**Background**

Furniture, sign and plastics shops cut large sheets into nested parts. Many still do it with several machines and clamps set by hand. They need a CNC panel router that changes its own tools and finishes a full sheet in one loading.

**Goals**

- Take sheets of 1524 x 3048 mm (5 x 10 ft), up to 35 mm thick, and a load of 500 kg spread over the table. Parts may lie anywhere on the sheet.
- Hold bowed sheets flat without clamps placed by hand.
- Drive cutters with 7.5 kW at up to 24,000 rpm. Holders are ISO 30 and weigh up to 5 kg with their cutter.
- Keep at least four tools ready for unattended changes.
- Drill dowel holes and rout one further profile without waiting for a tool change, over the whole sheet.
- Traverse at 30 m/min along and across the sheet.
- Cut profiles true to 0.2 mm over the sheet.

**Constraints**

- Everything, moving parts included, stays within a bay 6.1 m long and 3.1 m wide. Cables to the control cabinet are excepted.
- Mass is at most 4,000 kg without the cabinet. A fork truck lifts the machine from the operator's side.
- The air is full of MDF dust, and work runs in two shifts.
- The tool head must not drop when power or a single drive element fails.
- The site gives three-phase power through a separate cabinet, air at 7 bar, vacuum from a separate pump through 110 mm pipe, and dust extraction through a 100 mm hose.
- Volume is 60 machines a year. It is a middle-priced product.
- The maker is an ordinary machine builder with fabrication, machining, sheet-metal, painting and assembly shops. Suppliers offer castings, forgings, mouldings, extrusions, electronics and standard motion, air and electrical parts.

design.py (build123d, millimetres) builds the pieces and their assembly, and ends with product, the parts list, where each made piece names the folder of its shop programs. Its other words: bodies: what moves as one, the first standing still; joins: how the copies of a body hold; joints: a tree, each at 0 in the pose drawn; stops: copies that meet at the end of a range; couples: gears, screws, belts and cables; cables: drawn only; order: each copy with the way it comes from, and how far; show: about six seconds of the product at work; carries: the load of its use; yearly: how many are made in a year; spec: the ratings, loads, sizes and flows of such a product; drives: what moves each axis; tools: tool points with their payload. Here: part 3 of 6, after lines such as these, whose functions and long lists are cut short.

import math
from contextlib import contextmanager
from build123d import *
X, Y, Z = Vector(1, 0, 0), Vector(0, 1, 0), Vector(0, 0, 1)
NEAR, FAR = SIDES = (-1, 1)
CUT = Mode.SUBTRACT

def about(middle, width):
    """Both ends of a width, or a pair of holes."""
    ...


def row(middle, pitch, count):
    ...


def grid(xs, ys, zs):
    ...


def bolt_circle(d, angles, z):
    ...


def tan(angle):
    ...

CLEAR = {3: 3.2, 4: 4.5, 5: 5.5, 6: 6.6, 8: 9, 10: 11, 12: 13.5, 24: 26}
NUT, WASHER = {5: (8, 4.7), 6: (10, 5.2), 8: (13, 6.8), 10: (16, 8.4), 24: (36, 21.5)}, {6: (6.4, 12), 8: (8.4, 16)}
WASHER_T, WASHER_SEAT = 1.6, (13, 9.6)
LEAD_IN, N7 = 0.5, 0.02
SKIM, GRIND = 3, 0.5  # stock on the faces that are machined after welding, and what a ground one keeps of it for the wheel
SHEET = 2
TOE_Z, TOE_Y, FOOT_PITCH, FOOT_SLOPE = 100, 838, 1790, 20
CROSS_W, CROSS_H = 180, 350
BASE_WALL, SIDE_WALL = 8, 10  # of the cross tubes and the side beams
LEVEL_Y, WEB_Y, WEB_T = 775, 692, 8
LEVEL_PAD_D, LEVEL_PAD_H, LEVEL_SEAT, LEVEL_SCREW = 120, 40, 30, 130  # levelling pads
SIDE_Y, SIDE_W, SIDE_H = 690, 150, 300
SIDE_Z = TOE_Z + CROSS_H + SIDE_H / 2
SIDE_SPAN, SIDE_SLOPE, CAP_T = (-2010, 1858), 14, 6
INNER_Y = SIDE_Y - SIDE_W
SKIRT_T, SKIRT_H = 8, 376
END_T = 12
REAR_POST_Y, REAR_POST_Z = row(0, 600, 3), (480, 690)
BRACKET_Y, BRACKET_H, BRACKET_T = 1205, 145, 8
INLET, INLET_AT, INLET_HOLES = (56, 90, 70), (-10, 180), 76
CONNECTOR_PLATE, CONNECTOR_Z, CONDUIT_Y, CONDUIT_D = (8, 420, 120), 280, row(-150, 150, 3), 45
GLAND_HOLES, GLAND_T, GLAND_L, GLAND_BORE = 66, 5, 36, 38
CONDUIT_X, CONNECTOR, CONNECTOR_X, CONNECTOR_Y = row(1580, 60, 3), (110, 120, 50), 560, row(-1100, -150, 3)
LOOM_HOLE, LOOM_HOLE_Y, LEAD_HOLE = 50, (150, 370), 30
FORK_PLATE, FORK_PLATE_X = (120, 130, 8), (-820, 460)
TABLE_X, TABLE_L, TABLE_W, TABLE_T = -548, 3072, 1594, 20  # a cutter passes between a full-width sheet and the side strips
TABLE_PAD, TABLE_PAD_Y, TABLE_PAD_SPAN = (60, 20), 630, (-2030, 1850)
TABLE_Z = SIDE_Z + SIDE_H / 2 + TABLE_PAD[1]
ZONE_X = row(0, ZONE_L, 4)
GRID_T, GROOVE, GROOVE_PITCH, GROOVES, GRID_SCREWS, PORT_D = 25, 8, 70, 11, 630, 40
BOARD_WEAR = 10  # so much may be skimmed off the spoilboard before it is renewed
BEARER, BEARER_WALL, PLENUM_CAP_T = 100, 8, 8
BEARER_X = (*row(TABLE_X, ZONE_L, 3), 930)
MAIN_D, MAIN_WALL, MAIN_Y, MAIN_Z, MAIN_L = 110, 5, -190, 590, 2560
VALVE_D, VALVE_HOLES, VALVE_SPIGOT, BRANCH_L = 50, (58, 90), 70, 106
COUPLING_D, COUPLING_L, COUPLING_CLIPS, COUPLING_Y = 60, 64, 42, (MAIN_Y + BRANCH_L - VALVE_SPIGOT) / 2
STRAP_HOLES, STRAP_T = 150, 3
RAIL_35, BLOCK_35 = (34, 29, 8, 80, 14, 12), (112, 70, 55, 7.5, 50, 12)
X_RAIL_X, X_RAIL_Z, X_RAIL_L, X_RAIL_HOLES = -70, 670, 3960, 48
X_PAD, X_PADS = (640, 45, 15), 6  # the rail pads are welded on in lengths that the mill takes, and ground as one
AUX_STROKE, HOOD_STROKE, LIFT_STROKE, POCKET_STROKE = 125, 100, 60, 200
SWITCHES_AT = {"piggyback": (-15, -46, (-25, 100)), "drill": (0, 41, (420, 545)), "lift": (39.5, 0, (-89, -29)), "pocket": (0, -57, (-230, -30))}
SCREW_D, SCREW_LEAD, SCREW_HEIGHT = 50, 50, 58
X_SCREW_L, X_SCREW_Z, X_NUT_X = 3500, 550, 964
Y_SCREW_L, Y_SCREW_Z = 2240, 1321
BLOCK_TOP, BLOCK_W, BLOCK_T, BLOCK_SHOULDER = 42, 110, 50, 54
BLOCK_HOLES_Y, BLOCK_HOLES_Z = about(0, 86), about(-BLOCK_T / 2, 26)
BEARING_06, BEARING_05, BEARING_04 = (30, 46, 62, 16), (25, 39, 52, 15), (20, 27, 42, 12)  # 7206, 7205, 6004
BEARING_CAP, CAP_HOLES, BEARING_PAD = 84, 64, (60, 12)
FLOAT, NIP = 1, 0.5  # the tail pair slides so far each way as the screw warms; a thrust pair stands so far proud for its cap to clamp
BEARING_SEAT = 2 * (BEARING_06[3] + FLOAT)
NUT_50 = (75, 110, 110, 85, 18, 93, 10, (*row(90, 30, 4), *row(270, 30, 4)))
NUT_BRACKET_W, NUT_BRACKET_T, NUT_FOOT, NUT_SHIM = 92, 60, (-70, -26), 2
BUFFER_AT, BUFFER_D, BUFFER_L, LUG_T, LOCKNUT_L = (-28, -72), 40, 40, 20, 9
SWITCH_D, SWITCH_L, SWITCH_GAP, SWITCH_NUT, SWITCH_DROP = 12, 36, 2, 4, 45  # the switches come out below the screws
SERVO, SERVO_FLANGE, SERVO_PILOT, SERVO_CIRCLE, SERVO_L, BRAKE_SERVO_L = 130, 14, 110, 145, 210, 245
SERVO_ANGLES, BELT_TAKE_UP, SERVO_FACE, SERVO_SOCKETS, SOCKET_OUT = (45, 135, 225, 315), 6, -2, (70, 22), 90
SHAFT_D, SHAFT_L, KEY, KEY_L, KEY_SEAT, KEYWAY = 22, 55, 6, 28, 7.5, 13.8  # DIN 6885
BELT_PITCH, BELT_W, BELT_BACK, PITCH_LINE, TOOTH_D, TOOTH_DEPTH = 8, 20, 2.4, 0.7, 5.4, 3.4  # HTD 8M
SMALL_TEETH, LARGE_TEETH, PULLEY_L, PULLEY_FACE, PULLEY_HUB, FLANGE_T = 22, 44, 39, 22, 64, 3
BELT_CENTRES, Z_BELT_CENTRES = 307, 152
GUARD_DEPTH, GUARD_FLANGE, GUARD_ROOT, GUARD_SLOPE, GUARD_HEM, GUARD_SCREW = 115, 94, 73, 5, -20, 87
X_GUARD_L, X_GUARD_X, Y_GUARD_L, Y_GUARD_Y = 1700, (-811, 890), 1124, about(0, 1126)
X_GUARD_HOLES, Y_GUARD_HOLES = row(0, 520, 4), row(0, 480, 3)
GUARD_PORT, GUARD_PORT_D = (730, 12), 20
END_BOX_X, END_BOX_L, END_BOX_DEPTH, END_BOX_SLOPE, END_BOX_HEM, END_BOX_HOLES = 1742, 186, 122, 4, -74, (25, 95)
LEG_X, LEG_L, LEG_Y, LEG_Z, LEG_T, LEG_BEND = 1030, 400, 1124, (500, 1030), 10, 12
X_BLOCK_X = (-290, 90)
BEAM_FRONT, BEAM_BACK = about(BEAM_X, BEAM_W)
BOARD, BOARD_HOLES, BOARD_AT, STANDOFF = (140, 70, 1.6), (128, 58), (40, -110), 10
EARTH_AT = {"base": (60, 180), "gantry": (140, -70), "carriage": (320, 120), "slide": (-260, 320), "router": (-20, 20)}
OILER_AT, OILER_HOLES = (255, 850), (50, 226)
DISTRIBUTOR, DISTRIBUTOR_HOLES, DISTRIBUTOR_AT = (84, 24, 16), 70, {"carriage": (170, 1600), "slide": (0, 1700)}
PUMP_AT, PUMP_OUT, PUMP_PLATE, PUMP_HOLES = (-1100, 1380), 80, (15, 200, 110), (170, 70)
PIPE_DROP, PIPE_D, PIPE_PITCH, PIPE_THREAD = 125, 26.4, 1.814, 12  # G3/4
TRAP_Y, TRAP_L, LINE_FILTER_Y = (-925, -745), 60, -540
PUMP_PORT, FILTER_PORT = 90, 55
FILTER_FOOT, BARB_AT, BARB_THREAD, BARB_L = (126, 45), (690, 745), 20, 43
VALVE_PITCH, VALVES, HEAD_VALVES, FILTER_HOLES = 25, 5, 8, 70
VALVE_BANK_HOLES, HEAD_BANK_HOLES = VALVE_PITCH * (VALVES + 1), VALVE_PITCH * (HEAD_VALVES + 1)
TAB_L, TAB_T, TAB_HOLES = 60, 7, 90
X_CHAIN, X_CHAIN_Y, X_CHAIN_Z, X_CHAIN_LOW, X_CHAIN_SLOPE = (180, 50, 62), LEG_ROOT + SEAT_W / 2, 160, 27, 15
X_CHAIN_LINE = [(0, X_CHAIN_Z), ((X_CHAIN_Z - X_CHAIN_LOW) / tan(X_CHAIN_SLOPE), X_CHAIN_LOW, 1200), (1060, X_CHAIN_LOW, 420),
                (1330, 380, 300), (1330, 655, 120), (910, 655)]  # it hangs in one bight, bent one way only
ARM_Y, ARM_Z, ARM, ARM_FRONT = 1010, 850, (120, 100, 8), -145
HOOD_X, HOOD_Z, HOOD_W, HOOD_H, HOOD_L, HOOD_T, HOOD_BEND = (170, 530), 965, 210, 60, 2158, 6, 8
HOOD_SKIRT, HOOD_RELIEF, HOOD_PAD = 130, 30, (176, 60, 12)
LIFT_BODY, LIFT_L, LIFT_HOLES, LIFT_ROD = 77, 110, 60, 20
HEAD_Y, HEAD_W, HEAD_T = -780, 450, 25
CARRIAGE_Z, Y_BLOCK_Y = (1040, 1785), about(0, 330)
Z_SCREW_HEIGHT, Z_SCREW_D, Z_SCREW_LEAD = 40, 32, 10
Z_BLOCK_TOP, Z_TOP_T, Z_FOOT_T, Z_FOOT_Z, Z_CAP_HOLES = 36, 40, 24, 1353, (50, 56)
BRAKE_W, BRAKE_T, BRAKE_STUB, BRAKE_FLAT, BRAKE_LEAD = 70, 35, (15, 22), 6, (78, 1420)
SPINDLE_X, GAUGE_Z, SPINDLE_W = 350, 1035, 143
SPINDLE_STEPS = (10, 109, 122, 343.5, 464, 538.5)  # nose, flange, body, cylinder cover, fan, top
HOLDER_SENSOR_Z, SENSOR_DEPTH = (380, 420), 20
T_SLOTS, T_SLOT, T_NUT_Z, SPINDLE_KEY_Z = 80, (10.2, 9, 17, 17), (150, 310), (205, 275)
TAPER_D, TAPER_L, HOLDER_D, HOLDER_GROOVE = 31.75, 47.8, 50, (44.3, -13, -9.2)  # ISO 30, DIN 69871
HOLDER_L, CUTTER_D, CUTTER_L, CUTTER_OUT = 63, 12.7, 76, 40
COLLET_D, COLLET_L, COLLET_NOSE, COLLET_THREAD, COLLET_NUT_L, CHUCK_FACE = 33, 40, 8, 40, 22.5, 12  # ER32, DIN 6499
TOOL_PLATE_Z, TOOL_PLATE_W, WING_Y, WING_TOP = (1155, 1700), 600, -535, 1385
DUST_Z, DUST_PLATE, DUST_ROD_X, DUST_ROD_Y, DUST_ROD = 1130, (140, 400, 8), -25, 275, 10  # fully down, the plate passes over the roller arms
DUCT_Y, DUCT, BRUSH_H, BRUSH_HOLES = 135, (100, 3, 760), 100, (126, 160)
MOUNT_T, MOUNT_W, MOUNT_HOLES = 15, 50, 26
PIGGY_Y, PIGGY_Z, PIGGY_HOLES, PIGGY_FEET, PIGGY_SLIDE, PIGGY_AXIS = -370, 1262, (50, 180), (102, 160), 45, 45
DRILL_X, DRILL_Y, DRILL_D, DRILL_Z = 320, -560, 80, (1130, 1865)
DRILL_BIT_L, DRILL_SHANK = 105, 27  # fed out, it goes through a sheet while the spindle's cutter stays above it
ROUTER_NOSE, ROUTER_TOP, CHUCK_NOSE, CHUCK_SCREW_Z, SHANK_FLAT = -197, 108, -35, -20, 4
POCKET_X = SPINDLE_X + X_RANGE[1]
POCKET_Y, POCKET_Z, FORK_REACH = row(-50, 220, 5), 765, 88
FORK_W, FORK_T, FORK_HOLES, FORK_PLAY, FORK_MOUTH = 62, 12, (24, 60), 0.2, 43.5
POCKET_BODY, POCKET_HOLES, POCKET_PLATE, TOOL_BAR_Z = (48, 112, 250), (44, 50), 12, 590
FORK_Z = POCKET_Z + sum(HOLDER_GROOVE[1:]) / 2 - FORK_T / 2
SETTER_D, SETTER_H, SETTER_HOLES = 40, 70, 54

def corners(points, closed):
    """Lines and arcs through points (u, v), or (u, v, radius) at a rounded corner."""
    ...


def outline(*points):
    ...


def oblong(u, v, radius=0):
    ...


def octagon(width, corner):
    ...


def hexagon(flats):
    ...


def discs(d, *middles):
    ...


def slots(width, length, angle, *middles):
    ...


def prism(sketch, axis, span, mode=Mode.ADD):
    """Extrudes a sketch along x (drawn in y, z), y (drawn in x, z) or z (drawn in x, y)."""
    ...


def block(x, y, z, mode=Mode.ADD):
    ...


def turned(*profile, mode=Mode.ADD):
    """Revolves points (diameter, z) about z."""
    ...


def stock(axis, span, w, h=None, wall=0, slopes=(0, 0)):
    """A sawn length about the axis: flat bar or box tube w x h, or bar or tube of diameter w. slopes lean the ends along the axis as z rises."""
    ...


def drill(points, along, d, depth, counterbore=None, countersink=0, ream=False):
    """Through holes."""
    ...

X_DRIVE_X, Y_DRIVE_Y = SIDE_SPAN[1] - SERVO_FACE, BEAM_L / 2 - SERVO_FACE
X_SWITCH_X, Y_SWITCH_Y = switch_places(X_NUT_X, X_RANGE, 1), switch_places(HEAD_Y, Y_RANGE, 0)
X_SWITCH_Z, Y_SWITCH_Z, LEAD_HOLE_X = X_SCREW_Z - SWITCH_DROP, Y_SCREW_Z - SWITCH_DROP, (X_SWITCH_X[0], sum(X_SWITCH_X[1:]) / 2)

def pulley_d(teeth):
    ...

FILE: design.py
def make_earth_lug():
    (bore, d), t = WASHER[6], WASHER_T
    with BuildPart() as piece:
        turned((bore, 0), (d, 0), (d, t), (bore, t))
        block((4, 12), about(0, 5), (0, t))
        prism(discs(6, (0, 3.2)), "x", (9, 22))
    return piece.part


def make_t_nut():
    with BuildPart() as piece:
        block(about(0, 15), about(0, 15), (-6, 0))
        block(about(0, 15), about(0, 9.7), (0, 6))
        prism(discs(8), "z", (-6, 6), CUT)
    return piece.part


def make_dowel(d, length):
    with BuildPart() as piece:
        turned((0, 0), (0.8 * d, 0), (d, d / 10), (d, length - d / 10), (0.8 * d, length), (0, length))
    return piece.part


def make_key():
    with BuildPart() as piece:
        prism(slots(KEY, KEY_L, 90, (0, 0)), "x", (0, KEY))
    return piece.part


def make_standoff():
    with BuildPart() as piece:
        prism(hexagon(5.5), "z", (0, STANDOFF))
        prism(discs(3), "z", (-6, 0))
        prism(discs(3), "z", (3, STANDOFF), CUT)
    return piece.part


def make_inner_ring(bearing):
    bore, race, _, w = bearing
    with BuildPart() as piece:
        turned((bore, 0), (race, 0), (race, 0.3 * w), (race - 3, w / 2), (race, 0.7 * w), (race, w), (bore, w))
    return piece.part


def make_outer_ring(bearing):
    """With its seals, cage and balls as one ring."""
    _, race, d, w = bearing
    with BuildPart() as piece:
        turned((race + 0.1, 0.3), (d - 7, 0.3), (d - 7, 0), (d, 0), (d, w), (d - 7, w), (d - 7, w - 0.3), (race + 0.1, w - 0.3),
               (race + 0.1, 0.7 * w), (race - 2.9, w / 2), (race + 0.1, 0.3 * w))
    return piece.part


def make_locknut(d, outside):
    with BuildPart() as piece:
        turned((d, 0), (outside - 6, 0), (outside, 1.5), (outside, LOCKNUT_L), (d, LOCKNUT_L))
        with PolarLocations(outside / 2, 4):
            Box(4, 5, 2 * LOCKNUT_L, mode=CUT)
    return piece.part


def make_buffer():
    with BuildPart() as piece:
        turned((0, BUFFER_L), (BUFFER_D - 4, BUFFER_L), (BUFFER_D, BUFFER_L - 2), (BUFFER_D, 0), (8, 0), (8, -16), (0, -16))
    return piece.part


def make_proximity_switch():
    with BuildPart() as piece:
        turned((0, 0), (10.5, 0), (10.5, -2), (SWITCH_D, -2), (SWITCH_D, -SWITCH_L), (0, -SWITCH_L))
    return piece.part


def make_switch_nut():
    with BuildPart() as piece:
        prism(hexagon(17), "z", (0, SWITCH_NUT))
        prism(discs(SWITCH_D), "z", (0, SWITCH_NUT), CUT)
    return piece.part


# ---------------------------------------------------------------- guides and ball screws
def rail_section(rail, play=0):
    w, h = rail[0] / 2 + play, rail[1]
    half = [(w, 0), (w, 0.3 * h), (w - 4, 0.45 * h), (w - 4, 0.6 * h), (w, 0.75 * h), (w, h + play)]
    return outline(*half, *[(-u, v) for u, v in half[::-1]])


def make_rail(rail, length, holes):
    with BuildPart() as piece:
        prism(rail_section(rail), "x", about(0, length))
        drill(grid(row(0, rail[3], holes), 0, rail[1]), -Z, CLEAR[rail[2]], rail[1], rail[4:])
    return piece.part


def make_guide_block(rail, sizes):
    length, w, h, under, holes, thread = sizes
    with BuildPart() as piece:
        block(about(0, 0.72 * length), about(0, w), (under, h))
        block(about(0, length), about(0, w - 2), (under, h - 2))  # end caps with wipers
        prism(rail_section(rail, 0.04), "x", about(0, length), CUT)
        drill(grid(about(0, holes), about(0, holes), h), -Z, rail[2], thread)
    return piece.part


def pulley_seat(end, short=0):
    """The key seat and the tapped centre hole of a shaft whose pulley ends at z = end. A screw stops short, so that the flange clamps its pulley to the shoulder."""
    prism(slots(KEY, KEY_L, 90, (0, end - PULLEY_L / 2)), "x", (KEY_SEAT, SHAFT_D), CUT)
    drill([(0, 0, end - short)], -Z, 6, 16)


def make_ball_screw(length):
    """The ball track is left plain."""
    d, end, tail = BEARING_06[0], SERVO_FACE + SHAFT_L, BEARING_SEAT - FLOAT - length
    with BuildPart() as piece:
        turned((0, end - NIP), (SHAFT_D - 1, end - NIP), (SHAFT_D, end - NIP - LEAD_IN), (SHAFT_D, end - PULLEY_L), (d, end - PULLEY_L),
               (d, -BEARING_SEAT), (40, -BEARING_SEAT), (40, -BLOCK_T - 2), (SCREW_D, -BLOCK_T - 2), (SCREW_D, BLOCK_T + 2 - length), (40, BLOCK_T + 2 - length),
               (40, tail), (d, tail), (d, -10 - length), (0, -10 - length))
        pulley_seat(end, NIP)
    return piece.part


def make_z_ball_screw():
    (d, _, _, w), foot, (stub, length) = BEARING_05, Z_FOOT_Z - Z_FOOT_T - CARRIAGE_Z[1], BRAKE_STUB
    shoulder, top = foot + BEARING_04[3] + 2, SHAFT_L - NIP
    with BuildPart() as piece:
        turned((0, top), (SHAFT_D - 1, top), (SHAFT_D, top - LEAD_IN), (SHAFT_D, SHAFT_L - PULLEY_L), (d, SHAFT_L - PULLEY_L), (d, -2 * w), (Z_SCREW_D, -2 * w),
               (Z_SCREW_D, shoulder + 12), (25, shoulder + 12), (25, shoulder), (BEARING_04[0], shoulder), (BEARING_04[0], foot), (stub, foot),
               (stub, foot - length + LEAD_IN), (stub - 1, foot - length), (0, foot - length))
        block((BRAKE_FLAT, stub), about(0, stub), (foot - length, foot), CUT)
        pulley_seat(SHAFT_L, NIP)
    return piece.part


def make_screw_brake_case():
    """Holds the Z screw itself, should its belt break or be taken off."""
    with BuildPart() as piece:
        prism(oblong(about(0, BRAKE_W), about(0, BRAKE_W), 8), "z", (0, BRAKE_T))
        turned((0, 0), (26.2, 0), (26.2, 5.9), (56.2, 5.9), (56.2, 12.1), (26.2, 12.1), (26.2, BRAKE_T), (0, BRAKE_T), mode=CUT)
        drill(grid(about(0, Z_CAP_HOLES[0]), about(0, Z_CAP_HOLES[1]), 0), Z, CLEAR[6], BRAKE_T)
    return piece.part


def make_screw_brake_hub():
    bore = BRAKE_STUB[0]
    with BuildPart() as piece:
        turned((bore, 0), (26, 0), (26, 6), (56, 6), (56, 12), (26, 12), (26, 20), (bore, 20))
        block((BRAKE_FLAT, 9), about(0, 12), (0, 20))
    return piece.part


def make_ball_nut(nut, screw):
    """The flange stands on z = 0."""
    d, length, flange, flats, t, circle, bolt, angles = nut
    with BuildPart() as piece:
        turned((screw + 0.1, t), (flange, t), (flange, 0), (d - 0.04, 0), (d - 0.04, 1 - length), (d - 2, -length), (screw + 0.1, -length))
        block(about(0, flats), about(0, 2 * flange), (-length, t), Mode.INTERSECT)
        drill(bolt_circle(circle, angles, t), -Z, CLEAR[bolt], t)
    return piece.part


def make_servo_case(length):
    with BuildPart() as piece:
        prism(octagon(SERVO, 5), "z", (-SERVO_FLANGE, 0))
        prism(octagon(SERVO, 42), "z", (40 - length, -SERVO_FLANGE))
        turned((0, 5), (SERVO_PILOT, 5), (SERVO_PILOT, 5 - length), (SERVO_PILOT - 10, -length), (0, -length))
        prism(discs(28, *[(0, z - length) for z in SERVO_SOCKETS]), "x", (0, SOCKET_OUT))  # power and encoder sockets
        turned((0, 5), (SHAFT_D + 0.1, 5), (SHAFT_D + 0.1, -29.9), (61, -29.9), (61, -140.1), (0, -140.1), mode=CUT)
        drill(bolt_circle(SERVO_CIRCLE, SERVO_ANGLES, 0), -Z, CLEAR[8], SERVO_FLANGE)
    return piece.part


def make_servo_rotor():
    with BuildPart() as piece:
        turned((0, SHAFT_L), (SHAFT_D - 1, SHAFT_L), (SHAFT_D, SHAFT_L - LEAD_IN), (SHAFT_D, -30), (60, -30), (60, -140), (0, -140))
        pulley_seat(SHAFT_L)
    return piece.part


def make_belt(teeth, centres):
    """From the screw's pulley at the origin to the servo's on +x. Only its back is drawn."""
    with BuildPart() as piece:
        for back, mode in ((BELT_BACK, Mode.ADD), (0.05, CUT)):
            large, small = pulley_d(teeth) / 2 + back, pulley_d(SMALL_TEETH) / 2 + back
            c = (large - small) / centres
            s = math.sqrt(1 - c * c)
            with BuildSketch():
                with BuildLine():
                    first = ThreePointArc((large * c, large * s), (-large, 0), (large * c, -large * s))
                    second = ThreePointArc((centres + small * c, -small * s), (centres + small, 0), (centres + small * c, small * s))
                    Line(first @ 1, second @ 0)
                    Line(second @ 1, first @ 0)
                make_face()
            extrude(amount=BELT_W / 2, both=True, mode=mode)
    return piece.part


def make_chain(sizes, line, tabs):
    """An enclosed energy chain along a line in the x-y plane. tabs: the side, left or right, on which each end bracket lies."""
    width, depth, pitch = sizes
    path = corners(line, False)
    links = round(path.length / pitch)

    def beside(link, offset, ahead=0):
        way = path.tangent_at(link / links)
        p = path.position_at(link / links) + Z.cross(way) * offset + way * ahead
        return (p.X, p.Y)

    def skin(side):
        return [beside(k + u, side * (depth / 2 - dip)) for k in range(links) for u, dip in ((0, 4), (0.06, 0), (0.94, 0))] + [beside(links, side * (depth / 2 - 4))]

    def tunnel(side):
        return [beside(k, side * (depth / 2 - TAB_T - 1), (k == links) - (k == 0)) for k in range(links + 1)]

    with BuildPart() as piece:
        prism(outline(*skin(1), *skin(-1)[::-1]), "z", about(0, width))
        prism(outline(*tunnel(1), *tunnel(-1)[::-1]), "z", about(0, width - 24), CUT)
        pivots = discs(depth / 3, *[beside(k, 0) for k in range(1, links)])
        for side in SIDES:
            prism(pivots, "z", about(side * width / 2, 6), CUT)
        for link, out, side in ((0, -1, tabs[0]), (links, 1, tabs[1])):
            if not side:
                continue
            under, over = side * depth / 2, side * (depth / 2 - TAB_T)
            prism(outline(beside(link, under, -out * 10), beside(link, under, out * TAB_L), beside(link, over, out * TAB_L), beside(link, over, -out * 10)), "z", about(0, width - 30))
            top, bottom = beside(link, over, out * TAB_L / 2), beside(link, under, out * TAB_L / 2)
            drill(grid(*top, about(0, TAB_HOLES)), (Vector(bottom) - Vector(top)).normalized(), CLEAR[6], TAB_T + 1)
    return piece.part


# ---------------------------------------------------------------- spindle, tools and auxiliary heads
TAPER_TOP = TAPER_D - TAPER_L * 7 / 24


def make_spindle_case():
    """z from the gauge line; the mounting face looks toward +x."""
    nose, flange, body, cover, fan, top = SPINDLE_STEPS
    face = SPINDLE_W / 2
    mouth, lip, slot, deep = T_SLOT
    section = outline((face, -54), (face, 54), (40, face), (-38, face), (-face, 38), (-face, -38), (-38, -face), (40, -face))
    with BuildPart() as piece:
        turned((0, nose), (108, nose), (110, nose + 1), (110, flange), (133, flange), (133, body), (0, body))
        prism(section, "z", (body, fan))
        prism(discs(140), "z", (fan, top))
        with Locations((0, 0, (fan + top) / 2)):
            with PolarLocations(70, 24):
                Box(8, 6, top - fan - 10, mode=CUT)
        with Locations(*grid(row(0, 10, 7), about(0, SPINDLE_W), (body + cover) / 2)):
            Box(5, 4, cover - body - 20, mode=CUT)
        prism(oblong(about(0, 72), (cover - 160, cover + 5), 6), "x", (-face - 48, -face))  # terminal box
        prism(discs(28, (-face - 24, 0)), "z", (cover, cover + 28))
        prism(discs(14, *grid(row(0, 20, 3), fan - 50, 0)), "x", (-face - 10, -face))  # release, purge and taper air
        drill(grid(0, -face, HOLDER_SENSOR_Z), Y, SWITCH_D, SENSOR_DEPTH + SWITCH_GAP)
        for y in about(0, T_SLOTS):
            block((face - lip, face), about(y, mouth), (flange, cover), CUT)
            block((face - deep, face - lip), about(y, slot), (flange, cover), CUT)
        block((face - 4, face), about(0, 8.04), (flange + 84, flange + 179), CUT)  # keyway
        turned((0, nose), (55.1, nose), (55.1, 149.9), (71, 149.9), (71, 300.1), (0, 300.1), mode=CUT)
    return piece.part


def make_spindle_shaft():
    """The four fingers of the drawbar's gripper catch behind the pull stud's head."""
    with BuildPart() as piece:
        turned((TAPER_D, 0), (55, 0), (55, 150), (70, 150), (70, 300), (0, 300), (0, 120), (13.4, 120), (13.4, 67.2), (12, 66.5), (12, 65), (14, 62), (16, 62),
               (16, 120), (20, 120), (20, TAPER_L + 1), (TAPER_TOP, TAPER_L + 1), (TAPER_TOP, TAPER_L))
        for sides in ((18, 2), (2, 18)):
            block(about(0, sides[0]), about(0, sides[1]), (60, 116), CUT)
    return piece.part


def collet_cone(z):
    return (COLLET_D - 2 * (z - COLLET_NOSE) * tan(8), z)


def collet_chuck(nose):
    """The threaded end of an ER32 chuck, whose nut has its face at z = nose."""
    return [(d, nose + z) for d, z in ((COLLET_THREAD, CHUCK_FACE), collet_cone(CHUCK_FACE), collet_cone(COLLET_L + 2), (0, COLLET_L + 2))]


def make_collet():
    with BuildPart() as piece:
        turned((CUTTER_D, 0), (COLLET_D - 2 * COLLET_NOSE * tan(30), 0), collet_cone(COLLET_NOSE), collet_cone(COLLET_L), (CUTTER_D, COLLET_L))
        for start, z in ((0, COLLET_L / 2 - 5), (45, COLLET_L / 2 + 5)):
            with Locations((0, 0, z)):
                with PolarLocations(COLLET_D / 3, 4, start):
                    Box(COLLET_D / 2, 0.8, COLLET_L, mode=CUT)
    return piece.part


def make_collet_nut():
    with BuildPart() as piece:
        turned((COLLET_D - 2 * COLLET_NOSE * tan(30), 0), (42, 0), (HOLDER_D, 4), (HOLDER_D, COLLET_NUT_L), (COLLET_THREAD, COLLET_NUT_L),
               (COLLET_THREAD, COLLET_NOSE), collet_cone(COLLET_NOSE))
        with PolarLocations(HOLDER_D / 2, 6):
            Box(6, 6, 24, mode=CUT)
    return piece.part


def make_tool_holder():
    root, low, high = HOLDER_GROOVE
    with BuildPart() as piece:
        turned((0, 72), (10, 72), (13, 70), (13, 67), (9, 65), (9, 54), (13, 52), (13, TAPER_L), (TAPER_TOP, TAPER_L), (TAPER_D, 0), (TAPER_D, -3.2),
               (HOLDER_D, -3.2), (HOLDER_D, high), (root, high), (root, low), (HOLDER_D, low), (HOLDER_D, -19.1), (COLLET_THREAD, -19.1), *collet_chuck(-HOLDER_L))
    return piece.part


def make_cutter(more=0):
    """Two straight flutes, long enough for the thickest sheet."""
    tip = -CUTTER_OUT - more
    with BuildPart() as piece:
        prism(discs(CUTTER_D), "z", (tip, CUTTER_L - CUTTER_OUT))
        for side in SIDES:
            prism(outline((side * 2, 0), (side * 8, 0), (side * 8, side * 8), (-side * 3, side * 8)), "z", (tip, -4), CUT)
    return piece.part


def position_switches(x, y, ends):
    """A magnetic switch at each end of a cylinder's stroke, on one lead."""
    prism(discs(3, (x, y)), "z", ends)
    for z in ends:
        block(about(x, 6), about(y, 6), about(z, 24))


def dovetail(play):
    return outline((-31, 20 + play), (-16 + play, 30 + play), (-16 + play, -30 - play), (-31, -20 - play))


def make_air_slide_body():
    with BuildPart() as piece:
        block((-30, 0), about(0, 90), about(0, 240))
        prism(dovetail(0.06), "z", (-120, 110), CUT)
        position_switches(*SWITCHES_AT["piggyback"])
        drill(grid(0, about(0, PIGGY_HOLES[0]), about(0, PIGGY_HOLES[1])), -X, 6, 12)
    return piece.part


def make_air_slide_table():
    with BuildPart() as piece:
        block((-PIGGY_SLIDE, -30.5), about(0, 120), about(0, 220))
        prism(dovetail(0), "z", about(0, 220))
        drill(grid(-PIGGY_SLIDE, about(0, PIGGY_FEET[0]), about(0, PIGGY_FEET[1])), X, 6, 13)
    return piece.part


def make_router_case():
    with BuildPart() as piece:
        prism(oblong(about(0, 2 * PIGGY_AXIS), about(0, 82), 8), "z", (-130, ROUTER_TOP))
        block((PIGGY_AXIS - 10, PIGGY_AXIS), about(0, 118), about(0, 190))
        turned((0, -130), (74, -130), (74, -145), (56, -160), (0, -160))
        drill(grid(PIGGY_AXIS, about(0, PIGGY_FEET[0]), about(0, PIGGY_FEET[1])), -X, CLEAR[6], 10)
        drill([(*EARTH_AT["router"], ROUTER_TOP)], -Z, 6, 10)
        turned((0, -160), (41, -160), (41, -139.9), (25.1, -139.9), (25.1, -100.1), (41, -100.1), (41, 40.1), (0, 40.1), mode=CUT)
    return piece.part


def make_router_shaft():
    with BuildPart() as piece:
        turned((0, 40), (40, 40), (40, -100), (25, -100), (25, -140), (COLLET_THREAD, -140), *collet_chuck(ROUTER_NOSE))
    return piece.part


def make_air_drill_body():
    length = DRILL_Z[1] - DRILL_Z[0]
    with BuildPart() as piece:
        turned((40.1, 0), (DRILL_D - 12, 0), (DRILL_D - 12, 40), (DRILL_D, 40), (DRILL_D, length - 4), (DRILL_D - 8, length), (0, length), (0, 260), (40.1, 260))
        position_switches(*SWITCHES_AT["drill"])
    return piece.part


def make_air_drill_quill():
    with BuildPart() as piece:
        turned((16.1, 10), (40, 10), (40, 260), (0, 260), (0, 120.1), (27, 120.1), (27, 59.9), (16.1, 59.9))
    return piece.part


def make_air_drill_chuck():
    with BuildPart() as piece:
        turned((0, 120), (26, 120), (26, 60), (16, 60), (16, 8), (34, 8), (34, -28), (22, CHUCK_NOSE), (10, CHUCK_NOSE), (10, CHUCK_NOSE + DRILL_SHANK), (0, CHUCK_NOSE + DRILL_SHANK))
        drill([(17, 0, CHUCK_SCREW_Z)], -X, 5, 14)
    return piece.part


def make_drill_bit():
    tip = DRILL_SHANK - DRILL_BIT_L
    with BuildPart() as piece:
        turned((0, DRILL_SHANK), (10, DRILL_SHANK), (10, -5), (5, -10), (5, tip + 1.5), (0, tip))
        block((SHANK_FLAT, 10), about(0, 10), (5, DRILL_SHANK), CUT)
    return piece.part


def make_laser_pointer():
    with BuildPart() as piece:
        turned((0, 18), (12, 18), (12, 0), (56, 0), (56, -52), (50, -55), (20, -55), (20, -52), (0, -52))
    return piece.part


def make_dust_brush():
    w, length, _ = DUST_PLATE
    with BuildPart() as piece:
        prism(oblong(about(0, w - 4), about(0, length - 4), 28), "z", (-BRUSH_H, 0))
        prism(oblong(about(0, w - 24), about(0, length - 24), 18), "z", (-BRUSH_H, 0), CUT)
        drill(grid(about(0, BRUSH_HOLES[0]), about(0, BRUSH_HOLES[1]), 0), -Z, 4, 10)
    return piece.part


# ---------------------------------------------------------------- air, vacuum and electrical units
DUST_ROD_L = TOOL_PLATE_Z[1] + MOUNT_T - DUST_Z - DUST_PLATE[2]
LIFT_ROD_L = HOOD_Z - HOOD_T - HOOD_PAD[2] - BOARD_WEAR - 2 - (ARM_Z - ARM[1] / 2)
POCKET_BOLT_Z = TOOL_BAR_Z - (FORK_Z - POCKET_PLATE)
MAIN_DROP = TABLE_Z - BEARER - MAIN_Z


def make_hood_cylinder():
    with BuildPart() as piece:
        turned((DUST_ROD + 0.1, -MOUNT_T), (22, -MOUNT_T), (22, 0), (34, 0), (34, 25), (29, 25), (29, 165), (34, 165), (34, 190), (0, 190),
               (0, 130), (25.1, 130), (25.1, 110 - HOOD_STROKE), (DUST_ROD + 0.1, 110 - HOOD_STROKE))
    return piece.part


def make_hood_cylinder_rod():
    with BuildPart() as piece:
        turned((0, 130), (25, 130), (25, 110), (DUST_ROD, 110), (DUST_ROD, -DUST_ROD_L), (6, -DUST_ROD_L), (6, 16 - DUST_ROD_L), (0, 16 - DUST_ROD_L))
    return piece.part


def make_lift_cylinder():
    with BuildPart() as piece:
        prism(oblong(about(0, LIFT_BODY), about(0, LIFT_BODY), 8), "z", (-LIFT_L, 0))
        turned((0, 0), (LIFT_ROD + 0.1, 0), (LIFT_ROD + 0.1, LIFT_STROKE - 80), (63.1, LIFT_STROKE - 80), (63.1, -98), (0, -98), mode=CUT)
        drill(grid(about(0, LIFT_HOLES), about(0, LIFT_HOLES), 0), -Z, CLEAR[6], LIFT_L)
        position_switches(*SWITCHES_AT["lift"])
    return piece.part


def make_lift_cylinder_rod():
    with BuildPart() as piece:
        turned((0, -98), (63, -98), (63, -80), (LIFT_ROD, -80), (LIFT_ROD, LIFT_ROD_L), (10, LIFT_ROD_L), (10, LIFT_ROD_L - 22), (0, LIFT_ROD_L - 22))
    return piece.part


def make_pocket_cylinder():
    t, w, length = POCKET_BODY
    with BuildPart() as piece:
        prism(oblong(about(0, t), about(0, w), 4), "z", (-length, 0))
        prism(discs(16.1, *grid(0, row(0, 39, 3), 0)), "z", (8 - length, 0), CUT)
        drill(grid(t / 2, about(0, POCKET_HOLES[0]), about(POCKET_BOLT_Z, POCKET_HOLES[1])), -X, CLEAR[6], t)
        position_switches(*SWITCHES_AT["pocket"])
    return piece.part

def make_pocket_cylinder_yoke():
    t, w, length = POCKET_BODY
    with BuildPart() as piece:
        prism(oblong(about(0, t - 4), about(0, w - 2), 4), "z", (0, POCKET_PLATE))
        prism(discs(16, *grid(0, row(0, 39, 3), 0)), "z", (10 - length, 0))
        drill(grid(about(0, FORK_HOLES[0]), about(0, FORK_HOLES[1]), POCKET_PLATE), -Z, 6, 11)
    return piece.part


def make_valve_bank(valves, holes, end, coils=(FAR,)):
    """Solenoid valves on a manifold that lies on z = 0, and holds their bus node. A valve with a closed centre has a coil at each end."""
    with BuildPart() as piece:
        block(about(0, 2 * end), about(0, 80), (0, 22))
        for x in row(0, VALVE_PITCH, valves):
            block(about(x, 22), about(0, 100), (22, 55))
            for side in coils:
                block(about(x, 18), (side * 20, side * 46), (55, 72))
        drill(grid(about(0, holes), 0, 0), Z, CLEAR[6], 22)
    return piece.part


def make_air_inlet():
    w, length, h = INLET
    with BuildPart() as piece:
        block(about(0, INLET_HOLES + 16), about(0, 30), (0, 4))
        prism(oblong(about(0, w), about(0, length), 6), "z", (0, h))
        prism(discs(16, (12, 30)), "z", (h, h + 30))  # nipple for the shop's air
        prism(discs(24, (8, -28)), "z", (h, h + 20))  # pressure switch
        drill(grid(about(0, INLET_HOLES), 0, 0), Z, CLEAR[6], 4)
    return piece.part


def make_tool_setter():
    with BuildPart() as piece:
        prism(oblong(about(0, SETTER_HOLES + 14), about(0, SETTER_D + 4), 8), "z", (0, 6))
        turned((0, SETTER_H), (20, SETTER_H), (20, SETTER_H - 5), (SETTER_D, SETTER_H - 5), (SETTER_D, 0), (0, 0))
        drill(grid(about(0, SETTER_HOLES), 0, 0), Z, CLEAR[6], 6)
    return piece.part


def make_air_regulator():
    """Filter, regulator and gauge on a wall bracket at x = 0."""
    with BuildPart() as piece:
        block((0, 3), about(0, FILTER_HOLES + 18), about(0, 30))
        prism(oblong((3, 59), about(0, 54), 6), "z", about(0, 56))
        for d, span in ((48, (-135, -28)), (14, (-155, -135)), (40, (28, 80))):
            prism(discs(d, (32, 0)), "z", span)
        prism(discs(44), "x", (59, 80))
        drill(grid(0, about(0, FILTER_HOLES), 0), X, CLEAR[5], 3)
    return piece.part


def make_oiler():
    with BuildPart() as piece:
        block(about(0, 84), about(0, OILER_HOLES[1] + 20), (0, 4))
        prism(oblong(about(0, 84), about(0, OILER_HOLES[1] - 16), 8), "z", (4, 105))
        drill(grid(about(0, OILER_HOLES[0]), about(0, OILER_HOLES[1]), 0), Z, CLEAR[6], 4)
    return piece.part


def make_oil_distributor():
    length, w, t = DISTRIBUTOR
    with BuildPart() as piece:
        prism(oblong(about(0, length), about(0, w), 2), "z", (0, t))
        drill(grid(about(0, DISTRIBUTOR_HOLES), 0, 0), Z, CLEAR[6], t)
    return piece.part


def make_vane_pump():
    """Motor on top, perforated fan shroud, pump head below; its foot looks toward -x."""
    with BuildPart() as piece:
        turned((0, 295), (132, 295, 10), (132, 62), (146, 60), (146, -62), (128, -66), (128, -84), (150, -88), (150, -210, 55), (0, -210))
        with Locations(*grid(0, 0, row(0, 24, 4))):
            with PolarLocations(73, 9, -110, 220, endpoint=True):
                Box(10, 14, 12, mode=CUT)
        for z in row(-122, 16, 4):
            turned((138, z - 3), (152, z - 3), (152, z + 3), (138, z + 3), mode=CUT)
        block((-PUMP_OUT, 8 - PUMP_OUT), about(0, PUMP_PLATE[1] - 6), about(0, PUMP_PLATE[2] - 10))
        block((-PUMP_OUT, -50), about(0, 90), about(0, 90))
        prism(oblong(about(0, 70), (150, 240), 6), "y", (50, 105))  # terminal box
        prism(discs(48, (0, -PIPE_DROP)), "y", (50, PUMP_PORT))
        drill([(0, PUMP_PORT, -PIPE_DROP)], -Y, PIPE_D, PIPE_THREAD + 6)
        drill(grid(-PUMP_OUT, about(0, PUMP_HOLES[0]), about(0, PUMP_HOLES[1])), X, CLEAR[8], 8)
    return piece.part


def make_pipe_nipple(length):
    with BuildPart() as piece:
        stock("y", (-PIPE_THREAD, length + PIPE_THREAD), PIPE_D, wall=3)
    return piece.part


def make_trap_jar():
    with BuildPart() as piece:
        prism(hexagon(40), "y", about(0, TRAP_L))
        turned((0, -15), (50, -15), (50, -35), (58, -38), (58, -105, 14), (0, -105))
        prism(discs(PIPE_D), "y", about(0, TRAP_L), CUT)
    return piece.part


def make_line_filter():
    with BuildPart() as piece:
        turned((0, 80), (36, 80), (36, 45), (104, 40), (104, -28), (92, -30), (92, -160, 10), (0, -160))
        prism(discs(44), "y", about(0, 2 * FILTER_PORT))
        wall = -PUMP_PLATE[0] - PUMP_OUT
        block((wall, wall + 4), about(0, FILTER_FOOT[0] + 20), about(FILTER_FOOT[1], 36))  # wall bracket
        block((wall, -40), about(0, 40), (27, 40))
        drill(grid(wall, about(0, FILTER_FOOT[0]), FILTER_FOOT[1]), X, CLEAR[6], 4)
        drill([(0, -FILTER_PORT, 0)], Y, PIPE_D, PIPE_THREAD + 6)
    return piece.part


def make_zone_valve():
    """An angle valve: its flange lies under the plenum, and its spigot looks at the main."""
    with BuildPart() as piece:
        prism(oblong(about(0, VALVE_HOLES[0] + 16), about(0, VALVE_HOLES[1] + 18), 8), "z", (-8, 0))
        prism(discs(64), "z", (-MAIN_DROP - 32, -8))
        prism(discs(VALVE_D, (0, -MAIN_DROP)), "y", (-VALVE_SPIGOT, 0))
        drill(grid(about(0, VALVE_HOLES[0]), about(0, VALVE_HOLES[1]), 0), -Z, CLEAR[6], 8)
        prism(oblong(about(0, 44), (-70, -26), 6), "x", (0, 95))  # solenoid
        prism(discs(PORT_D + 2), "z", (-MAIN_DROP - 24, 0), CUT)
        prism(discs(PORT_D, (0, -MAIN_DROP)), "y", (-VALVE_SPIGOT, 0), CUT)
    return piece.part


def make_pipe_saddle():
    with BuildPart() as piece:
        prism(discs(MAIN_D + 10), "x", about(0, 100))
        block(about(0, 100), (MAIN_D / 4, MAIN_D), about(0, 2 * MAIN_D), Mode.INTERSECT)
        prism(discs(VALVE_D), "y", (MAIN_D / 4, BRANCH_L))
        prism(discs(MAIN_D + 0.1), "x", about(0, 100), CUT)
        prism(discs(PORT_D), "y", (0, BRANCH_L), CUT)
    return piece.part


def make_pipe_coupling():
    """A rubber sleeve, stretched over both spigots: it takes up the plenums' weld error, and lets one valve out alone."""
    with BuildPart() as piece:
        prism(discs(COUPLING_D), "y", about(0, COUPLING_L))
        prism(discs(VALVE_D - 0.5), "y", about(0, COUPLING_L), CUT)
    return piece.part


def make_hose_clip():
    with BuildPart() as piece:
        prism(discs(COUPLING_D + 2), "y", about(0, 12))
        prism(discs(10, (0, -COUPLING_D / 2 - 5)), "x", about(0, 24))  # worm
        prism(discs(COUPLING_D), "y", about(0, 12), CUT)
    return piece.part


def make_pipe_strap():
    """Hangs the main from a bearer, whose underside is z = 0."""
    with BuildPart() as piece:
        block(about(0, 25), about(0, STRAP_HOLES + 20), (-STRAP_T, 0))
        for d, mode in ((MAIN_D + 2 * STRAP_T, Mode.ADD), (MAIN_D, CUT)):
            prism(outline((-d / 2, 0), (-d / 2, -MAIN_DROP - d / 2, d / 2), (d / 2, -MAIN_DROP - d / 2, d / 2), (d / 2, 0)), "x", about(0, 25), mode)
        drill(grid(0, about(0, STRAP_HOLES), 0), -Z, CLEAR[6], STRAP_T)
    return piece.part


def make_pipe_cap():
    with BuildPart() as piece:
        prism(discs(MAIN_D + 12), "x", (-6, 50))
        prism(discs(MAIN_D + 0.2), "x", (0, 50), CUT)
    return piece.part


def make_pipe_elbow():
    """Turns the main downward, to the table pump's hose."""
    with BuildPart() as piece:
        prism(discs(MAIN_D + 12), "x", (-50, 0))
        prism(discs(MAIN_D + 0.2), "x", (-50, 0), CUT)
        with BuildSketch(Plane.YZ):
            Circle(MAIN_D / 2 + 6)
            Circle(MAIN_D / 2 - MAIN_WALL, mode=CUT)
        revolve(axis=Axis((0, 0, -90), Y), revolution_arc=90)
    return piece.part


def make_connector():
    """A keyed size 24B plug in its hood; its conduit enters along -x and ends at the origin."""
    length, w, t = CONNECTOR
    with BuildPart() as piece:
        prism(oblong(about(0, w), about(0, t), 5), "x", (-length, -20))
        prism(discs(t - 0.4), "x", (-20, 25))
        prism(discs(CONDUIT_D), "x", (0, 25), CUT)
        block((-length, 12 - length), about(0, w - 16), about(0, t - 14), CUT)
        block((-length, 12 - length), (30, 36), (12, t / 2 - 7))  # key
    return piece.part


# ---------------------------------------------------------------- where each copy sits, in the order of assembly
# Screws in tapped metal on the gantry, the head and all that turns go in with medium threadlocker; pipe threads with sealant.
PLACES, BODIES, JOINS, ORDER = {}, {"frame": []}, [], []
JOINTS, STOPS, COUPLES, DRIVES, EARTHS = [], [], [], [], {}
benches = [ORDER]


def at(point, z=Z, x=None):
    return Plane(point, x_dir=x, z_dir=z).location


def arrival(way, travel):
    if way is None:
        return {}
    if isinstance(way, str):
        return {"in_place": way}
    if isinstance(way, list):
        return {"path": [tuple(move) for move in way]}
    return {"from": tuple(way), "travel": travel}


def copy_of(piece, body, place):
    PLACES.setdefault(piece, []).append(place if isinstance(place, Location) else Pos(place))
    name = f"{piece}-{len(PLACES[piece])}"
    BODIES.setdefault(body, []).append(name)
    return name


def put(piece, body, places, way=None, travel=150, **joins):
    """One step: copies of a piece come from one way, and are joined (weld=, press=, glue=, ...) to copies that are there."""
    many = isinstance(places, list)
    names = [copy_of(piece, body, place) for place in (places if many else [places])]
    benches[-1].append({"put": names, **arrival(way, travel)})
    for kind, others in joins.items():
        JOINS.extend([name, other, kind] for name in names for other in (others if isinstance(others, list) else [others]))
    return names if many else names[0]


@contextmanager
def group(name, way, travel=400):
    """What is put inside is built on a bench, and then goes on as one."""
    benches.append([])
    yield
    steps = benches.pop()
    benches[-1] += [{"group": name, "steps": steps}, {"put": ["@" + name], **arrival(way, travel)}]


def toward(frame, way):
    return (frame * Pos(way)).position - frame.position


def screws(size, body, frame, points, out, kind="Cap", via=()):
    """Screws that bear on points of a frame, their heads toward out. via: their further way out of a closed corner."""
    way, travel = toward(frame, out), int(size.partition("x")[2]) + 5
    return put(f"{kind} screw {size}", body, [frame * at(p, out) for p in points], [way * travel, *via] if via else way, travel)


def washered(size, body, frame, points):
    put("Washer " + size.partition("x")[0], body, [frame * Pos(p) for p in points], toward(frame, Z))
    screws(size, body, frame * Pos(0, 0, WASHER_T), points, Z)


def fit_earth(name, body, place, via=()):
    EARTHS[name] = (place * Pos(22, 0, 3.2)).position
    put("Earth lug", body, place, [toward(place, Z) * 13, *via])
    screws("M6x8", body, place, [(0, 0, WASHER_T)], Z, via=via)


def bearing(kind, inner, outer, place, way, shaft=None, housing=None):
    rings = [copy_of(f"Bearing {kind} inner ring", inner, place), copy_of(f"Bearing {kind} outer ring", outer, place)]
    benches[-1].append({"put": rings, **arrival(way, 150)})
    JOINS.extend([ring, other, "press"] for ring, other in zip(rings, (shaft, housing)) if other)


def hinge(name, on, point, axis):
    JOINTS.append({"name": name, "type": "hinge", "on": on, "moves": name, "at": tuple(point), "axis": tuple(axis)})


def slide(name, on, moves, point, axis, travel, **more):
    JOINTS.append({"name": name, "type": "slide", "on": on, "moves": moves, "at": tuple(point), "axis": tuple(axis), "range": travel, **more})


def drive(joint, by, rated, peak, speed, **more):
    DRIVES.append({"joint": joint, "by": by, "rated": rated, "peak": peak, "speed": speed, **more})


def unit(parts, place, way, travel=150):
    """The fixed and moving parts of one bought unit, as (piece, body)."""
    names = [copy_of(piece, body, place) for piece, body in parts]
    benches[-1].append({"put": names, **arrival(way, travel)})
    return names


def fit_pulley(piece, body, end):
    """Key, pulley and set screw on a shaft that ends at the origin of end."""
    put("Key", body, end * Pos(KEY_SEAT, 0, -PULLEY_L / 2), toward(end, X), 20)
    wheel = put(piece, body, end, toward(end, Z), 60)
    screws("M6x20", body, end, [(0, SHAFT_D / 2 + 20, -(PULLEY_L + PULLEY_FACE) / 2)], Y, "Set")
    return wheel


def fit_cutter(piece, body, nose):
    """The nut draws the slit collet into its cone, and shut on the shank."""
    collet = put("Collet", body, nose, -Z, 45)
    put("Collet nut", body, nose, -Z, 30)
    put(piece, body, nose, -Z, 45, clamp=collet)


def fit_servo(name, on, case, face, way):
    servo = unit([(case + " case", on), (case + " rotor", name + " motor")], face, way, 80)
    bolts, out = bolt_circle(SERVO_CIRCLE, SERVO_ANGLES, 0), toward(face, Z)
    put("Washer M8", on, [face * Pos(0, 0, END_T) * Pos(p) for p in bolts], out, 20)
    screws("M8x40", on, face * Pos(0, 0, END_T + WASHER_T), bolts, Z)
    put("Lock nut M8", on, [face * Pos(0, 0, -SERVO_FLANGE) * at(p, -Z) for p in bolts], [out * -260, *way[1:]] if isinstance(way, list) else -out, 260)
    return servo


def belt_stage(name, on, face, screw_end, screw_pulley, belt):
    """Both pulleys and the belt, from a servo's face to its ball screw. The keys take the torque; set screws and end screws go in with thread locker."""
    axis, rotor, end = toward(face, Z), name + " motor", face * Pos(0, 0, SHAFT_L)
    wheels = [fit_pulley("Small pulley", rotor, end), fit_pulley(screw_pulley, name + " screw", screw_end)]
    band = put(belt, on, at(screw_end.position - axis * PULLEY_FACE / 2, axis, end.position - screw_end.position), axis)
    for body, place in ((rotor, end), (name + " screw", screw_end)):
        put("Pulley flange", body, place, axis)
        screws("M6x16", body, place, [(0, 0, FLANGE_T)], Z)
    hinge(rotor, on, face.position, axis)
    COUPLES.append({"follows": rotor, "drive": name + " screw", "between": wheels, "belt": band})


def screw_supports(frame, length):
    return frame, frame * Pos(0, 0, -length) * Rot(180, 0, 0)


def weld_bearing_pads(body, frame, length, beam):
    middle = at(((BEARING_PAD[1] + SKIM) / 2 - SCREW_HEIGHT, 0, -BLOCK_T / 2), X, Y)
    put("Bearing pad", body, [end * middle for end in screw_supports(frame, length)], toward(frame, X), weld=beam)


def ball_screw(name, joint, on, moves, frame, length, nut_place, shaft_piece, bracket):
    """A ball screw with its nut, held endwise at its driven end and free to grow at its tail; built on the bench and screwed to its pads."""
    axis, out, body = toward(frame, Z), toward(frame, X), name + " screw"
    ends = screw_supports(frame, length)
    with group(body, out):
        shaft, nut = copy_of(shaft_piece, body, frame), copy_of("Ball nut", moves, nut_place * Pos(0, 0, NUT_BRACKET_T / 2))
        benches[-1].append({"put": [shaft, nut]})
        put(bracket, moves, nut_place, -toward(nut_place, Z), length)
        screws("M10x35", moves, nut_place, bolt_circle(NUT_50[5], NUT_50[7], NUT_BRACKET_T / 2 + NUT_50[4]), Z)
        for end, sunk, nip in zip(ends, (2 * FLOAT, FLOAT), (NIP, 0)):
            way = toward(end, Z)
            buffers = put("X buffer", on, [end * Pos(0, 0, -BLOCK_T)], way, 200) if joint == "x" else []
            put("Bearing block", on, end, way, glue=buffers)
            for rings in (2, 1):
                bearing("7206", body, on, end * Pos(0, 0, -sunk - rings * BEARING_06[3]), way, shaft)
            put("Locknut KMK6", body, end * Pos(0, 0, -sunk), way)
            if nip:
                put("Bearing spacer", on, end * Pos(0, 0, -sunk), way)
            put("Bearing cap", on, end * Pos(0, 0, nip), way)
            screws("M6x16", on, end, grid(about(0, CAP_HOLES), about(0, CAP_HOLES), CAP_T + nip), Z)
    for end in ends:
        screws("M10x100", on, end, grid(BLOCK_TOP, BLOCK_HOLES_Y, BLOCK_HOLES_Z), X)
    hinge(body, on, frame.position, axis)
    COUPLES.append({"follows": body, "drive": joint, "ratio": -360 / SCREW_LEAD, "between": [shaft, nut], "unit": True})


def fit_switches(body, tips, way, face):
    """Each switch is screwed in to its gap, and locked by a nut on the wall's face, so far behind its tip."""
    put("Proximity switch", body, tips, way)
    put("Switch nut", body, [at((tip * Pos(0, 0, -face)).position, way) for tip in tips], way)


def fit_valve_bank(body, place, size="M6x30", piece="Valve bank", holes=VALVE_BANK_HOLES):
    put(piece, body, place, toward(place, Z))
    screws(size, body, place, grid(about(0, holes), 0, 22), Z)


def fit_regulator(body, point, size="M5x12", piece="Air regulator"):
    put(piece, body, point, X)
    screws(size, body, Pos(point), grid(3, about(0, FILTER_HOLES), 0), X, "Button")


def fit_distributor(body, x, out):
    y, z = DISTRIBUTOR_AT[body]
    place = at((x, HEAD_Y + y, z), out, Y)
    put("Oil distributor", body, place, out)
    screws("M6x30", body, place, grid(about(0, DISTRIBUTOR_HOLES), 0, DISTRIBUTOR[2]), Z)


X_DRIVES = {side: at((X_DRIVE_X, side * (SIDE_Y + SCREW_HEIGHT), X_SCREW_Z), X, Y * side) for side in SIDES}
X_NUTS = {side: at((X_NUT_X, side * (SIDE_Y + SCREW_HEIGHT), X_SCREW_Z), -X, Y * side) for side in SIDES}
Y_DRIVE, Y_NUT = (at((BEAM_FRONT - SCREW_HEIGHT, y, Y_SCREW_Z), Y, -X) for y in (Y_DRIVE_Y, HEAD_Y))
SWITCH_OUT = SCREW_HEIGHT - NUT_BRACKET_W / 2 - SWITCH_GAP
BASE_SEAT = Pos(0, X_CHAIN_Y, X_CHAIN_Z) * Rot(0, X_CHAIN_SLOPE, 0) * Pos(0, 0, -X_CHAIN[1] / 2)
LEG_SEAT = Pos(X_CHAIN_LINE[-1][0], X_CHAIN_Y, X_CHAIN_LINE[-1][1] - X_CHAIN[1] / 2)
GLAND_X = CROSS_W / 2 + CONNECTOR_PLATE[0]
REAR_FACE = SIDE_SPAN[1] + END_T


def weld_base():
    body, bearer_z = "frame", TABLE_Z - BEARER / 2
    stations = row(0, FOOT_PITCH, 3)
    tubes = [put("Cross tube" if x else "Middle cross tube", body, (x, 0, TOE_Z + CROSS_H / 2), Z) for x in stations]
    for x, tube in zip(stations, tubes):
        for side in SIDES:
            put("Cable web" if (x, side) == (0, FAR) else "Foot web", body, (x, side * WEB_Y, TOE_Z + CROSS_H / 2), Y * side, 200, weld=tube)
            put("Foot sole", body, (x, side * LEVEL_Y, TOE_Z + BASE_WALL), Y * side, 200, weld=tube)
    put("Connector plate", body, (CROSS_W / 2, 0, CONNECTOR_Z), X, weld=tubes[1])
    beams = [put(piece, body, (0, side * (SIDE_Y - SIDE_W / 2), SIDE_Z), Z, weld=tubes) for piece, side in zip(("Near side beam", "Far side beam"), SIDES)]
    put("Tool bar", body, (POCKET_X + (POCKET_BODY[0] + BEARER) / 2, 0, TOOL_BAR_Z), Z, 300, weld=beams)
    put("Bearer", body, grid(BEARER_X, 0, bearer_z), Z, weld=beams)
    for zone, x in enumerate(ZONE_X, 1):
        with group(f"plenum {zone}", Z):
            plenum = put("Plenum", body, (TABLE_X + x, 0, bearer_z))
            for side, beam in zip(SIDES, beams):
                put("Plenum cap", body, (TABLE_X + x, side * (INNER_Y - PLENUM_CAP_T / 2), bearer_z), Y * side, weld=[plenum, beam])
    plate = put("Rear plate", body, (SIDE_SPAN[1], 0, SIDE_Z), X, weld=beams)
    put("Cover post", body, [at(p, X) for p in grid(REAR_FACE, REAR_POST_Y, REAR_POST_Z)], X, weld=plate)
    for side, beam in zip(SIDES, beams):
        put("Side beam cap", body, Pos(SIDE_SPAN[0], side * (SIDE_Y - SIDE_W / 2), SIDE_Z) * Rot(0, -SIDE_SLOPE, 0), -X, weld=beam)
        put("Table pad", body, (0, side * TABLE_PAD_Y, TABLE_Z - TABLE_PAD[1] / 2), Z, weld=beam)
        pads = grid(row(X_RAIL_X, X_PAD[0], X_PADS), side * (SIDE_Y + (X_PAD[2] + SKIM) / 2), X_RAIL_Z)
        for point in pads:
            put("Rail pad", body, at(point, Y * side, X * side), Y * side, weld=beam)
        weld_bearing_pads(body, X_DRIVES[side], X_SCREW_L, beam)
        for bay, x in enumerate(about(0, FOOT_PITCH)):
            skirt = put("Skirt", body, (x, side * (SIDE_Y + SKIRT_T / 2), TOE_Z), Y * side, 200, weld=tubes[bay:bay + 2])
            if side == NEAR:
                put("Fork plate", body, (FORK_PLATE_X[bay], 10 - SIDE_Y, TOE_Z), -Y, weld=skirt)
    cheeks = [put(piece, body, (x, TOE_Y, TOE_Z), Y, weld=tubes[1]) for piece, x in zip(("Chain bracket side", "Chain bracket gate"), about(0, CROSS_W - 12))]
    end = put("Chain bracket end", body, (0, BRACKET_Y, TOE_Z), Y, weld=cheeks)
    put("Chain seat", body, BASE_SEAT, Z, weld=[*cheeks, end])


def fit_base():
    body, feet = "frame", (row(0, FOOT_PITCH, 3), about(0, 2 * LEVEL_Y))
    put("Levelling screw", body, grid(*feet, LEVEL_SEAT + LEVEL_SCREW), Z)
    put("Nut M24", body, [at(p, -Z) for p in grid(*feet, TOE_Z)], -Z, 75)
    put("Levelling pad", body, grid(*feet, 0), -Z, 20)
    for y in CONDUIT_Y:
        place = at((GLAND_X, y, CONNECTOR_Z), X, Y)
        put("Cable gland", body, place, X)
        screws("M5x12", body, place, grid(about(0, GLAND_HOLES), about(0, GLAND_HOLES), GLAND_T), Z, via=[X * 280, Z * 700])
    put("Cross tube grommet", body, grid(0, LOOM_HOLE_Y, TOE_Z + CROSS_H), Z, 400, snap="Middle cross tube-1")
    put("Web grommet", body, at((0, WEB_Y + WEB_T / 2, TOE_Z + CROSS_H / 2), Y), [Y * 200, Z * 600], snap="Cable web-1")
    for side, beam in zip(SIDES, ("Near side beam-1", "Far side beam-1")):
        put("Base grommet", body, [at(p, Y * -side) for p in grid(LEAD_HOLE_X, side * INNER_Y, X_SWITCH_Z)], [Y * -side * 30, Z * 400], snap=beam)
    fit_earth("base", body, BASE_SEAT * at((*EARTH_AT["base"], 0), Z, -Y))
    put("Air inlet", body, BASE_SEAT * Pos(INLET_AT), Z)
    screws("M6x12", body, BASE_SEAT * Pos(INLET_AT), grid(about(0, INLET_HOLES), 0, 4), Z, "Button")


def fit_vacuum_main():
    body, under, valves = "frame", TABLE_Z - BEARER, []
    for x in ZONE_X:
        place = Pos(TABLE_X + x, 0, under)
        valves.append(put("Zone valve", body, place, [Z * -20, X * -210, Z * 400]))
        screws("M6x16", body, place, grid(about(0, VALVE_HOLES[0]), about(0, VALVE_HOLES[1]), -8), -Z, via=[X * -210, Z * 400])
    with group("vacuum main", [Y * -30, X * -3000]):
        main = put("Vacuum main", body, (TABLE_X, MAIN_Y, MAIN_Z))
        put("Pipe cap", body, (TABLE_X - MAIN_L / 2, MAIN_Y, MAIN_Z), -X, glue=main)
        put("Pipe elbow", body, (TABLE_X + MAIN_L / 2, MAIN_Y, MAIN_Z), X, glue=main)
        for x, valve in zip(ZONE_X, valves):
            saddle = put("Pipe saddle", body, (TABLE_X + x, MAIN_Y, MAIN_Z), Y, glue=main)
            sleeve = put("Pipe coupling", body, (TABLE_X + x, COUPLING_Y, MAIN_Z), Y, press=[saddle, valve])
            for y in about(COUPLING_Y, COUPLING_CLIPS):
                put("Hose clip", body, (TABLE_X + x, y, MAIN_Z), Y, clamp=sleeve)
    put("Pipe strap", body, grid(BEARER_X[:3], MAIN_Y, under), [Z * -145, Y * -200, X * 150, Z * 500])
    screws("M6x12", body, Pos(0, MAIN_Y, under), grid(BEARER_X[:3], about(0, STRAP_HOLES), -STRAP_T), -Z, "Button")


def fit_tool_changer():
    for number, y in enumerate(POCKET_Y, 1):
        body, place = f"pocket {number}", Pos(POCKET_X, y + FORK_REACH, FORK_Z - POCKET_PLATE)
        cylinder = unit([("Pocket cylinder", "frame"), ("Pocket cylinder yoke", body)], place, Z, 300)
        screws("M6x55", "frame", place, grid(-POCKET_BODY[0] / 2, about(0, POCKET_HOLES[0]), about(POCKET_BOLT_Z, POCKET_HOLES[1])), -X)
        with group(f"fork {number}", Z):
            fork = put("Tool fork", body, (POCKET_X, y, FORK_Z))
            if number != 3:  # this pocket's holder is in the spindle
                put("Tool holder", body, (POCKET_X, y, POCKET_Z), -Y, 60, snap=fork)
                fit_cutter("Cutter", body, Pos(POCKET_X, y, POCKET_Z - HOLDER_L))
        washered("M6x20", body, place, grid(about(0, FORK_HOLES[0]), about(0, FORK_HOLES[1]), POCKET_PLATE + FORK_T))
        slide(body, "frame", body, place.position, Z, (0, POCKET_STROKE))
        drive(body, cylinder, 480, 560, 300)
    fit_valve_bank("frame", at((POCKET_X + POCKET_BODY[0] / 2 + BEARER, 0, TOOL_BAR_Z), X, Y))
    put("Tool setter", "frame", (POCKET_X, TABLE_PAD_Y, TABLE_Z), Z)
    screws("M6x16", "frame", Pos(POCKET_X, TABLE_PAD_Y, TABLE_Z), grid(about(0, SETTER_HOLES), 0, 6), Z)


def fit_x_axis(side, name):
    out, face = Y * side, side * SIDE_Y
    seat_y = side * (SIDE_Y + X_PAD[2])
    rail = at((X_RAIL_X, seat_y, X_RAIL_Z), out, X)
    put("X rail", "frame", rail, out)
    screws("M8x30", "frame", rail, grid(row(0, RAIL_35[3], X_RAIL_HOLES), 0, RAIL_35[1] - RAIL_35[5]), Z)
    fit_switches("frame", [at(p, out) for p in grid(X_SWITCH_X, face + side * SWITCH_OUT, X_SWITCH_Z)], out, SWITCH_OUT)
    frame = X_DRIVES[side]
    ball_screw(f"x {name}", "x", "frame", "gantry", frame, X_SCREW_L, X_NUTS[side], "X ball screw", "Nut bracket" if side == NEAR else "Far nut bracket")
    motor = frame * Pos(-BELT_CENTRES, 0, SERVO_FACE) * Rot(0, 0, 180)
    servo = fit_servo(f"x {name}", "frame", "Servo", motor, [X * -70, Z * 400])
    belt_stage(f"x {name}", "frame", motor, frame * Pos(0, 0, SERVO_FACE + SHAFT_L), "Large pulley", "Belt")
    for x, end in zip(X_GUARD_X, SIDES):
        place, hand = at((x, face, X_SCREW_Z), Z, X * side), end * side
        cover = put("X screw cover" if hand > 0 else "Mirrored X screw cover", "frame", place, out)
        screws("M5x12", "frame", place, grid(X_GUARD_HOLES, SHEET, GUARD_SCREW), Y, "Button")
        put("Cover bung", "frame", place * at((hand * GUARD_PORT[0], GUARD_DEPTH + SHEET / 2, GUARD_PORT[1]), Y), out, snap=cover)
    place = Pos(END_BOX_X, face, X_SCREW_Z)
    put(f"{name.title()} pulley box", "frame", place, out)
    screws("M5x12", "frame", place, grid(END_BOX_HOLES, side * SHEET, GUARD_SCREW), out, "Button")
    put("Guide block 35", "gantry", [at((LEG_X + x, seat_y, X_RAIL_Z), out, X) for x in X_BLOCK_X], X, 1300)
    return servo
